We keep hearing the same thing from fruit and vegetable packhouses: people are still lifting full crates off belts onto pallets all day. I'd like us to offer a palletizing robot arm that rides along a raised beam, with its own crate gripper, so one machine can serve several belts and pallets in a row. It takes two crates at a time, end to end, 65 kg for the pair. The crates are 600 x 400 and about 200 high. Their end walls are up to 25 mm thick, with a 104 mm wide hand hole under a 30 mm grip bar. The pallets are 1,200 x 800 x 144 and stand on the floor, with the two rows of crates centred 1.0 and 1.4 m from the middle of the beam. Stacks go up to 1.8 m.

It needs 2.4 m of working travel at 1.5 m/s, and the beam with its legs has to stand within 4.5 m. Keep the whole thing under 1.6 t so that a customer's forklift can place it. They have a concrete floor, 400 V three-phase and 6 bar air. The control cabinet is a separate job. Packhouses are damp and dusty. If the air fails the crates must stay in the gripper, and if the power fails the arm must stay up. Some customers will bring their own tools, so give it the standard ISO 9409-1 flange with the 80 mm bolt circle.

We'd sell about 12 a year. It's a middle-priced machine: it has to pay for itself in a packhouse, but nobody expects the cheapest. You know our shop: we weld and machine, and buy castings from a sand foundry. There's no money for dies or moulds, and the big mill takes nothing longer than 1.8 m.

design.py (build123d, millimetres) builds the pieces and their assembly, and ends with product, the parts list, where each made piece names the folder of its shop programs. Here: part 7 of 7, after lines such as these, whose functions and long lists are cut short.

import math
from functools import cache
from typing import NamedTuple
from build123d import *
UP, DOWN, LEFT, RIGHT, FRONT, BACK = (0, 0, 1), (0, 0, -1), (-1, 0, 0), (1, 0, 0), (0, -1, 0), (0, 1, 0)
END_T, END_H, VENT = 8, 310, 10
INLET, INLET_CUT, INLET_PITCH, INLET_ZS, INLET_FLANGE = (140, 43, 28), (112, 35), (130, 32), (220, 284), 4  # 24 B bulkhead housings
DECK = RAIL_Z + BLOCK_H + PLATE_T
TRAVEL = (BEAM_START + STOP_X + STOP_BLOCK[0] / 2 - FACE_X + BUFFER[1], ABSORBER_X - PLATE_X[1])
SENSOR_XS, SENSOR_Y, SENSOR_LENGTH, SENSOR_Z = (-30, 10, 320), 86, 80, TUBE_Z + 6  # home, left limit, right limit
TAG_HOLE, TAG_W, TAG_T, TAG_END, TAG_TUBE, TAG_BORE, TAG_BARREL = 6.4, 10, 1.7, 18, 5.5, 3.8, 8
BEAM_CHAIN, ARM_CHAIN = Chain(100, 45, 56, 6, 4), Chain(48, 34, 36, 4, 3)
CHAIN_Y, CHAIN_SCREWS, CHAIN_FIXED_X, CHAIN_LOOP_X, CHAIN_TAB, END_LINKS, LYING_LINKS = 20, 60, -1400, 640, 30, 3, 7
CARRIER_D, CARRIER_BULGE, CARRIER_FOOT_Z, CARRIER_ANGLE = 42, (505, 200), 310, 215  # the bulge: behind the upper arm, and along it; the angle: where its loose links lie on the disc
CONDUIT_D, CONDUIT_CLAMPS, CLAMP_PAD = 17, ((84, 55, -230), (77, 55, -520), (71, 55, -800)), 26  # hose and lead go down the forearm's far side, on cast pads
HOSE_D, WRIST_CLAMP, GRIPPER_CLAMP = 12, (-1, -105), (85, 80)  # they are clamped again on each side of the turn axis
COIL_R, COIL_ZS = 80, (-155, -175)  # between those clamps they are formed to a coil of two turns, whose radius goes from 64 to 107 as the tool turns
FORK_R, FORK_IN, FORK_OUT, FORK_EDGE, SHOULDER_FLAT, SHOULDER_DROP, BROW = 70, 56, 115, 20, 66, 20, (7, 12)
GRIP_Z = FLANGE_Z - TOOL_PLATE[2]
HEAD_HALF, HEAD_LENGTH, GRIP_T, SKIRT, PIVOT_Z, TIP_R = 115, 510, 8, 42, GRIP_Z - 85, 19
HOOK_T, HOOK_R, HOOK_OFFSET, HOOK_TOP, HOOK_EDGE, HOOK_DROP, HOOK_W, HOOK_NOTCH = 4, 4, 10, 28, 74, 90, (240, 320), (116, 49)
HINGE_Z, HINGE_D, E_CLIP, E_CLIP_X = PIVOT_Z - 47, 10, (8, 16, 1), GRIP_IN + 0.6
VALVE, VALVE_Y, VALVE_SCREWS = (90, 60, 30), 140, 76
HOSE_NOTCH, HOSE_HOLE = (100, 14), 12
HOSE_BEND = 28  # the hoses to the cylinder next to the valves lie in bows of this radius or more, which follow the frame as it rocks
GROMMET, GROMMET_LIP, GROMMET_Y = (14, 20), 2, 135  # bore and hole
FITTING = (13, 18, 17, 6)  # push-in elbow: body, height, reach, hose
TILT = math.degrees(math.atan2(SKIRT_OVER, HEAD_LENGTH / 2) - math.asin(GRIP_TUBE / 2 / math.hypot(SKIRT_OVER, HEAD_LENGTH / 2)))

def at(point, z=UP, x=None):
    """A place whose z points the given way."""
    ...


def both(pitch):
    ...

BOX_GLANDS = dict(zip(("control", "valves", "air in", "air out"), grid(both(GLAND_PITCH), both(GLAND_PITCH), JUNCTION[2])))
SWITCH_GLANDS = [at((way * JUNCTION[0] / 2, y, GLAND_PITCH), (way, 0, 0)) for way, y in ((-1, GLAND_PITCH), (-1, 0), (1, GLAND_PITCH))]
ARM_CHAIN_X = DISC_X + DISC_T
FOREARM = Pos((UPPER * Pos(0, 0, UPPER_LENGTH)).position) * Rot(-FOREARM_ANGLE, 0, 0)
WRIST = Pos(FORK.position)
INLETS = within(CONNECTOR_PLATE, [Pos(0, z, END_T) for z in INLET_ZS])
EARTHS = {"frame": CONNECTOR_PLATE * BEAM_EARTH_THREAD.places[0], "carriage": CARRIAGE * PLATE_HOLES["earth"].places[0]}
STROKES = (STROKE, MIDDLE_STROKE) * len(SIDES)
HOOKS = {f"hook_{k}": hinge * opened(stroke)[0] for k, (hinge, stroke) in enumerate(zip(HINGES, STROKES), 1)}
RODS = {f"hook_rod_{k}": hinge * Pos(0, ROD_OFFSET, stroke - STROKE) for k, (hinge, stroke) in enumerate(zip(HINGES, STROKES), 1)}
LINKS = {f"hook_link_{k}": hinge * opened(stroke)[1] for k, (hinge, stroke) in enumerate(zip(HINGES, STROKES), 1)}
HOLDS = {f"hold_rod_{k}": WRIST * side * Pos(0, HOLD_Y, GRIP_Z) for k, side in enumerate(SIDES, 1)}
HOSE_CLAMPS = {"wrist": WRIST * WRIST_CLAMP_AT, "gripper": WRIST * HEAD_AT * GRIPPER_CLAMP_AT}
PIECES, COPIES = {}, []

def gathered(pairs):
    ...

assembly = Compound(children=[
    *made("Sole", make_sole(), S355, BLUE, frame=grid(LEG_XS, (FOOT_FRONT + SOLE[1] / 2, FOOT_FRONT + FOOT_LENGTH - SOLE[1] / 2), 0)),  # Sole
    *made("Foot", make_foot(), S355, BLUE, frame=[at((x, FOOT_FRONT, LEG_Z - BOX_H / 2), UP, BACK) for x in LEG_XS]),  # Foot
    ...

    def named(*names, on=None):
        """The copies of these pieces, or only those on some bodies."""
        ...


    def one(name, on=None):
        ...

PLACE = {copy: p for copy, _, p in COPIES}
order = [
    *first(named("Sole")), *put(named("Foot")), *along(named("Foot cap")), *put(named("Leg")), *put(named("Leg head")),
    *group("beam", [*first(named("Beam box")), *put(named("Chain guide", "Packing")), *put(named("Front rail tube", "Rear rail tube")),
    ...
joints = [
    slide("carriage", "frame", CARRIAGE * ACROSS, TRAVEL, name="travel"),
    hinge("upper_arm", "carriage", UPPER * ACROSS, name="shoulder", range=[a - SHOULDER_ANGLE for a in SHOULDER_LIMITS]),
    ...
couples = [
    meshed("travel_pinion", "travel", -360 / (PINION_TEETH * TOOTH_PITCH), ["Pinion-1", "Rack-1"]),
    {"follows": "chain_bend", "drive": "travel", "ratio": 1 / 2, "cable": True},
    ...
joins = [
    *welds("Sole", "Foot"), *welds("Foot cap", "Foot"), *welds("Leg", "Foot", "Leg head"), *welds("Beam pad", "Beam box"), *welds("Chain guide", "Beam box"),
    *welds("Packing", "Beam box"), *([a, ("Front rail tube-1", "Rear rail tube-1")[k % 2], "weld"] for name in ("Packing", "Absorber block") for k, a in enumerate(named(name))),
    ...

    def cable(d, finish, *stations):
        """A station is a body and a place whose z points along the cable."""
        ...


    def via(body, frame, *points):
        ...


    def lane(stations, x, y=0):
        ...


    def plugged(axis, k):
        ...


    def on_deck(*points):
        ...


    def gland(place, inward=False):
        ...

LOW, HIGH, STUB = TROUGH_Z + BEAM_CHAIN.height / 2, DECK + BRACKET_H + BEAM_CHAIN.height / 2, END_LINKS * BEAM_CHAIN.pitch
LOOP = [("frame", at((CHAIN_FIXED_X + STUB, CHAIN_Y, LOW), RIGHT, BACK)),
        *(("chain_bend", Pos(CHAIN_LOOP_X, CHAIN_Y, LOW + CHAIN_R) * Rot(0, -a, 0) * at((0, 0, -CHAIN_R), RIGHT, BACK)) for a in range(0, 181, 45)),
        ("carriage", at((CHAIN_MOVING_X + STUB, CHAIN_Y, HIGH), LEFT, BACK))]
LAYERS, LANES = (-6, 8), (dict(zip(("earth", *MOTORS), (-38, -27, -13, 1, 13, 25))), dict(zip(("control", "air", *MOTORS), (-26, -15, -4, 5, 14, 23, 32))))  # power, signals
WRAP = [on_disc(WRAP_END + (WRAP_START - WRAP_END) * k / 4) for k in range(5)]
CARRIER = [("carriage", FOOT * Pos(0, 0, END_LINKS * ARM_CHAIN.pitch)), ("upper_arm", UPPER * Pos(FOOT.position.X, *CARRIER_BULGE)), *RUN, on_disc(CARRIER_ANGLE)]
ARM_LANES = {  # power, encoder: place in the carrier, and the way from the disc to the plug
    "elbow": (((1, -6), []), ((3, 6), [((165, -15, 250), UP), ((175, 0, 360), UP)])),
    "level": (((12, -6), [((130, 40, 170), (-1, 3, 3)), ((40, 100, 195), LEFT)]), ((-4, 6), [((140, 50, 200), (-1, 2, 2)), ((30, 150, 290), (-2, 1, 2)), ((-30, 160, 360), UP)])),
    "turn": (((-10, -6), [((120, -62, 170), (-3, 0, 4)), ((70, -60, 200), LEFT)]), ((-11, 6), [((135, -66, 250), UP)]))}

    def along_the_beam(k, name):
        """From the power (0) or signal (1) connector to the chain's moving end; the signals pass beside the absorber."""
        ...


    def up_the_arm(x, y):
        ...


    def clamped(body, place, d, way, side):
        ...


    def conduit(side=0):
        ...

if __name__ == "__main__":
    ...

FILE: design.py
    def down_the_forearm(side):
        """Out of the last loose link on the disc, through the conduit, across the far cheek, and twice round the tool's neck."""
        (top, foot), x, under = COIL_ZS, GRIPPER_CLAMP[0] + side, GRIP_Z - VALVE[2]
        coil = [(body, WRIST * Rot(0, 0, a) * at((COIL_R + side, 0, top + (foot - top) * a / 720), BACK)) for body, first in (("wrist", 45), ("gripper", 450)) for a in range(first, first + 360, 90)]
        return [*via("forearm", FOREARM, ((ARM_CHAIN_X + 28 - side, 35, -152), (-1, -1, -3))), *conduit(side),
                *via("wrist", WRIST, ((FORK_OUT + 10, -side, -50), DOWN), ((FORK_OUT - 25, -side, -FORK_R - 9), LEFT)), *clamped("wrist", HOSE_CLAMPS["wrist"], HOSE_D, -1, side), *coil, *clamped("gripper", HOSE_CLAMPS["gripper"], HOSE_D, -1, side),
                *via("gripper", WRIST, ((x, GROMMET_Y, GRIP_Z), DOWN), ((x, GROMMET_Y, GRIP_Z - GRIP_T), DOWN), ((VALVE[0] / 2, GROMMET_Y, under - side), LEFT))]

    def switch_lead(x, start, rise):
        return cable(5, SIGNAL, gland(start), *on_deck(*rise, ((x, SENSOR_Y, SENSOR_Z + SENSOR_LENGTH - DECK), DOWN)))

    def tag(body):
        return body, EARTHS[body] * at((TAG_END, 0, TAG_TUBE / 2), LEFT)

    def hose(k, elbow):
        """From the valve block to an elbow: eight on the hook cylinders, two on the holding cylinders."""
        mouth = PLACE[elbow] * at((FITTING[2], 0, FITTING[1] - FITTING[0] / 2), LEFT)
        x, y, height = mouth.position - WRIST.position
        way, far, z = (0, math.copysign(1, y - VALVE_Y), 0), abs(y) > HEAD_LENGTH / 2, GRIP_Z - SKIRT + HOSE_NOTCH[1] / 2
        x, z = (math.copysign(33 + 7 * (k % 2), x), z + 16 * (not far)) if k < 8 else (-25 * (y < 0), z)
        route = [((x, VALVE_Y + way[1] * VALVE[1] / 2, z), way), *[((x, way[1] * HEAD_LENGTH / 2, z), way), ((x, y - way[1] * 25, height), way)] * far]
        route += [((-47, 40, z), way), ((-47, -90, z), way)] * (k == 9) + [((0, y, GRIP_Z - GRIP_T / 2), UP)] * (k >= 8)
        side, bow = -VALVE[0] / 2, -FITTING[2] - HOSE_BEND
        route = {2: [((bow / 2, VALVE_Y + VALVE[1] / 3, GRIP_Z - GRIP_T - VALVE[2]), DOWN), ((bow, y + HOSE_BEND, height), way)],
                 3: [((side, VALVE_Y, height), LEFT), ((side - (VALVE_Y - y) / 2, (VALVE_Y + y) / 2, height), way)]}.get(k, route)
        return cable(FITTING[3], BLACK_LEAD, *via("gripper", WRIST, *route), ("rocker" if k < 8 else "gripper", mouth))

    # Supply, all from the cabinet, which holds isolator, breakers and fuses, through the two base connectors and the beam's chain, in which power and signals lie in two layers:
    #   400 V three-phase, 32 A: one servo drive for each motor, peak 25 A travel, 30 A shoulder, 18 A elbow, 9 A level and 9 A turn; orange cables with earth and screen, unbroken from connector to plug.
    #   24 V, 10 A: each motor's brake on two cores of its orange cable, from its drive's brake output; the grey control cable goes to the junction box,
    #     and from there the black lead to the valves and cylinder sensors, and a grey one to each of the three travel switches.
    #   5 V, 0.3 A from each drive: its encoder, by an unbroken green cable.  6 bar air: the blue hose to the box's bulkhead, and a black one on to the valve block.
    #   Earth: beam and carriage have a lead and a tag of their own on a spot without paint; forearm and wrist are earthed through the motors' cables and flanges.
    #   The cabinet's stop button and the fence switch open the safety relay, which takes the torque off all five drives and drops the brakes; the toggles keep the hooks shut.
    POWER, ENCODER, SIGNAL, AIR, EARTH, BLACK_LEAD = "#e8641b plastic", "#2f9a45 plastic", "grey plastic", "#2a7fd4 plastic", "#b5c81e plastic", "black plastic"
    LYING = "chain_bend", at((CHAIN_LOOP_X - LYING_LINKS * BEAM_CHAIN.pitch, CHAIN_Y, LOW), RIGHT, BACK)
    cables = [
        *(cable(26, BLACK_LEAD, *lane(strand, y)) for strand in ([LOOP[0], LYING], LOOP[-2:]) for y in both(BEAM_CHAIN.width - 26)), cable(CARRIER_D, BLACK_LEAD, *CARRIER[:3]),
        cable(CARRIER_D, BLACK_LEAD, *CARRIER[-2:], WRAP[0]), cable(CONDUIT_D, BLACK_LEAD, *conduit()),
        cable(12, POWER, *along_the_beam(0, "travel"), *on_deck(((175, 45, 140), LEFT)), plugged("travel", 0)),
        cable(7, ENCODER, *along_the_beam(1, "travel"), *on_deck(((190, 80, 210), UP), ((160, 85, 300), UP)), plugged("travel", 1)),
        cable(14, POWER, *along_the_beam(0, "shoulder"), *on_deck(((300, 0, 200), UP), ((365, 0, 335), UP)), plugged("shoulder", 0)),
        cable(7, ENCODER, *along_the_beam(1, "shoulder"), *on_deck(((290, 25, 200), UP), ((315, 105, 370), UP)), plugged("shoulder", 1)),
        cable(8, SIGNAL, *along_the_beam(1, "control"), *on_deck(((250, -15, 135), LEFT)), gland(BOX_GLANDS["control"], True)),
        cable(10, AIR, *along_the_beam(1, "air"), *on_deck(((285, 0, 125), LEFT)), gland(BOX_GLANDS["air in"], True)),
        switch_lead(SENSOR_XS[0], SWITCH_GLANDS[0], [((110, 100, 50), LEFT), ((0, 100, 60), LEFT)]), switch_lead(SENSOR_XS[1], SWITCH_GLANDS[1], [((140, 55, 45), BACK), ((100, 85, 45), LEFT), ((40, SENSOR_Y, 45), LEFT)]),
        switch_lead(SENSOR_XS[2], SWITCH_GLANDS[2], [((310, 66, 50), (1, 2, 0))]),
        cable(4.5, EARTH, ("frame", INLETS[1] * at((-45, 0, -END_T - INLET_FLANGE), DOWN)), tag("frame")), cable(4.5, EARTH, *along_the_beam(0, "earth"), *on_deck(((290, -40, 70), DOWN)), tag("carriage")),
        *(cable((11, 7)[k], (POWER, ENCODER)[k], *along_the_beam(k, axis), *on_deck(((295 - 12 * k, 50 + LANES[k][axis], 190), (0, 1, 2))), *up_the_arm(*spot), *lane(WRAP, *spot), *via("forearm", FOREARM, *points), plugged(axis, k))
          for axis, pair in ARM_LANES.items() for k, (spot, points) in enumerate(pair)),
        *(cable(d, BLACK_LEAD, gland(BOX_GLANDS[name]), *up_the_arm(*spot), *down_the_forearm(side)) for name, d, spot, side in (("valves", 5, (10, 6), 3), ("air out", FITTING[3], (16, 5), -3))),
        *(hose(k, elbow) for k, elbow in enumerate(named("Air elbow")))]

    def pose(travel, shoulder, elbow, turn):
        return {"travel": travel, "shoulder": shoulder, "elbow": elbow, "level": -shoulder - elbow, "turn": turn}

    product = {
        "name": "RS150 palletizing robot",
        "yearly": 12,
        "pieces": PIECES,
        "bodies": gathered((body, copy) for copy, body, _ in COPIES),
        "joins": joins,
        "joints": joints,
        "couples": couples,
        "loops": [{"between": [hook, link], "at": place.position, "axis": RIGHT} for hook, (link, place) in zip(HOOKS, LINKS.items())],
        "followers": [{"joint": "absorber_rod", "between": ["Shock absorber rod-1", "Carriage plate-1"], "toward": -1}, {"joint": "start_rod", "between": ["Start absorber rod-1", "Striker-1"], "toward": -1},
                      *({"joint": body, "between": [one("Hold cylinder rod", body), tie], "toward": -1} for body, tie in zip(HOLDS, reversed(named("Gripper tie"))))],
        "stops": [{"joint": "travel", "at": TRAVEL[0], "between": ["Buffer-1", "Stop block-1"]}, {"joint": "travel", "at": TRAVEL[1], "between": ["Carriage plate-1", "Shock absorber-1"]},
                  {"joint": "rocker", "at": TILT, "between": ["Gripper tube-1", "End strip-1"]}, {"joint": "rocker", "at": -TILT, "between": ["Gripper tube-1", "End strip-2"]}],
        # Rated is the lesser of what motor and reducer give for good: the cycloidal reducers at their mean 10 rpm, the strain wave reducers at their limit of mean torque.
        "drives": [
            {"joint": "travel", "by": named("Travel motor stator", "Travel motor rotor"), "rated": 1890, "peak": 5600, "speed": 1500, "brake": True},
            {"joint": "shoulder", "by": named("Shoulder motor stator", "Shoulder motor rotor"), "rated": 4170, "peak": 9200, "speed": 60, "brake": True},
            {"joint": "elbow", "by": named("Elbow motor stator", "Elbow motor rotor"), "rated": 1770, "peak": 3900, "speed": 90, "brake": True},
            {"joint": "level", "by": ["Wrist motor stator-1", "Wrist motor rotor-1"], "rated": 316, "peak": 453, "speed": 150, "brake": True},
            {"joint": "turn", "by": ["Wrist motor stator-2", "Wrist motor rotor-2"], "rated": 108, "peak": 157, "speed": 180, "brake": True, "with": "level"},
            *({"joint": rod, "by": [cylinder, one("Hook cylinder rod", rod)], "rated": 375, "peak": 750, "speed": 100} for rod, cylinder in zip(RODS, named("Hook cylinder")))],
        "tools": [{"on": "Gripper plate-1", "at": (WRIST * Pos(0, 0, HINGE_Z - HOOK_DROP)).position, "payload_kg": 65}],  # 100 at the flange
        "cables": cables,
        "order": order,
        "show": [
            {"move": pose(-1500, 38, -12, 0), "seconds": 1.5},
            {"move": dict(zip(RODS, STROKES)), "seconds": 0.3},
            {"move": pose(-800, 15, -15, -45), "seconds": 0.8},
            {"move": pose(0, 70, -32, -90), "seconds": 1.5},
            {"move": dict.fromkeys(RODS, 0), "seconds": 0.3},
            {"move": pose(0, 0, 0, 0), "seconds": 1.8}],
        "stands": False,
        "mounted": named("Sole"),
        "spec": {"grams": 1300000, "volts": 400, "mates": [["Tool flange-1", "PCD 80"]]}}  # the mass is an estimate, with beam, legs and gripper
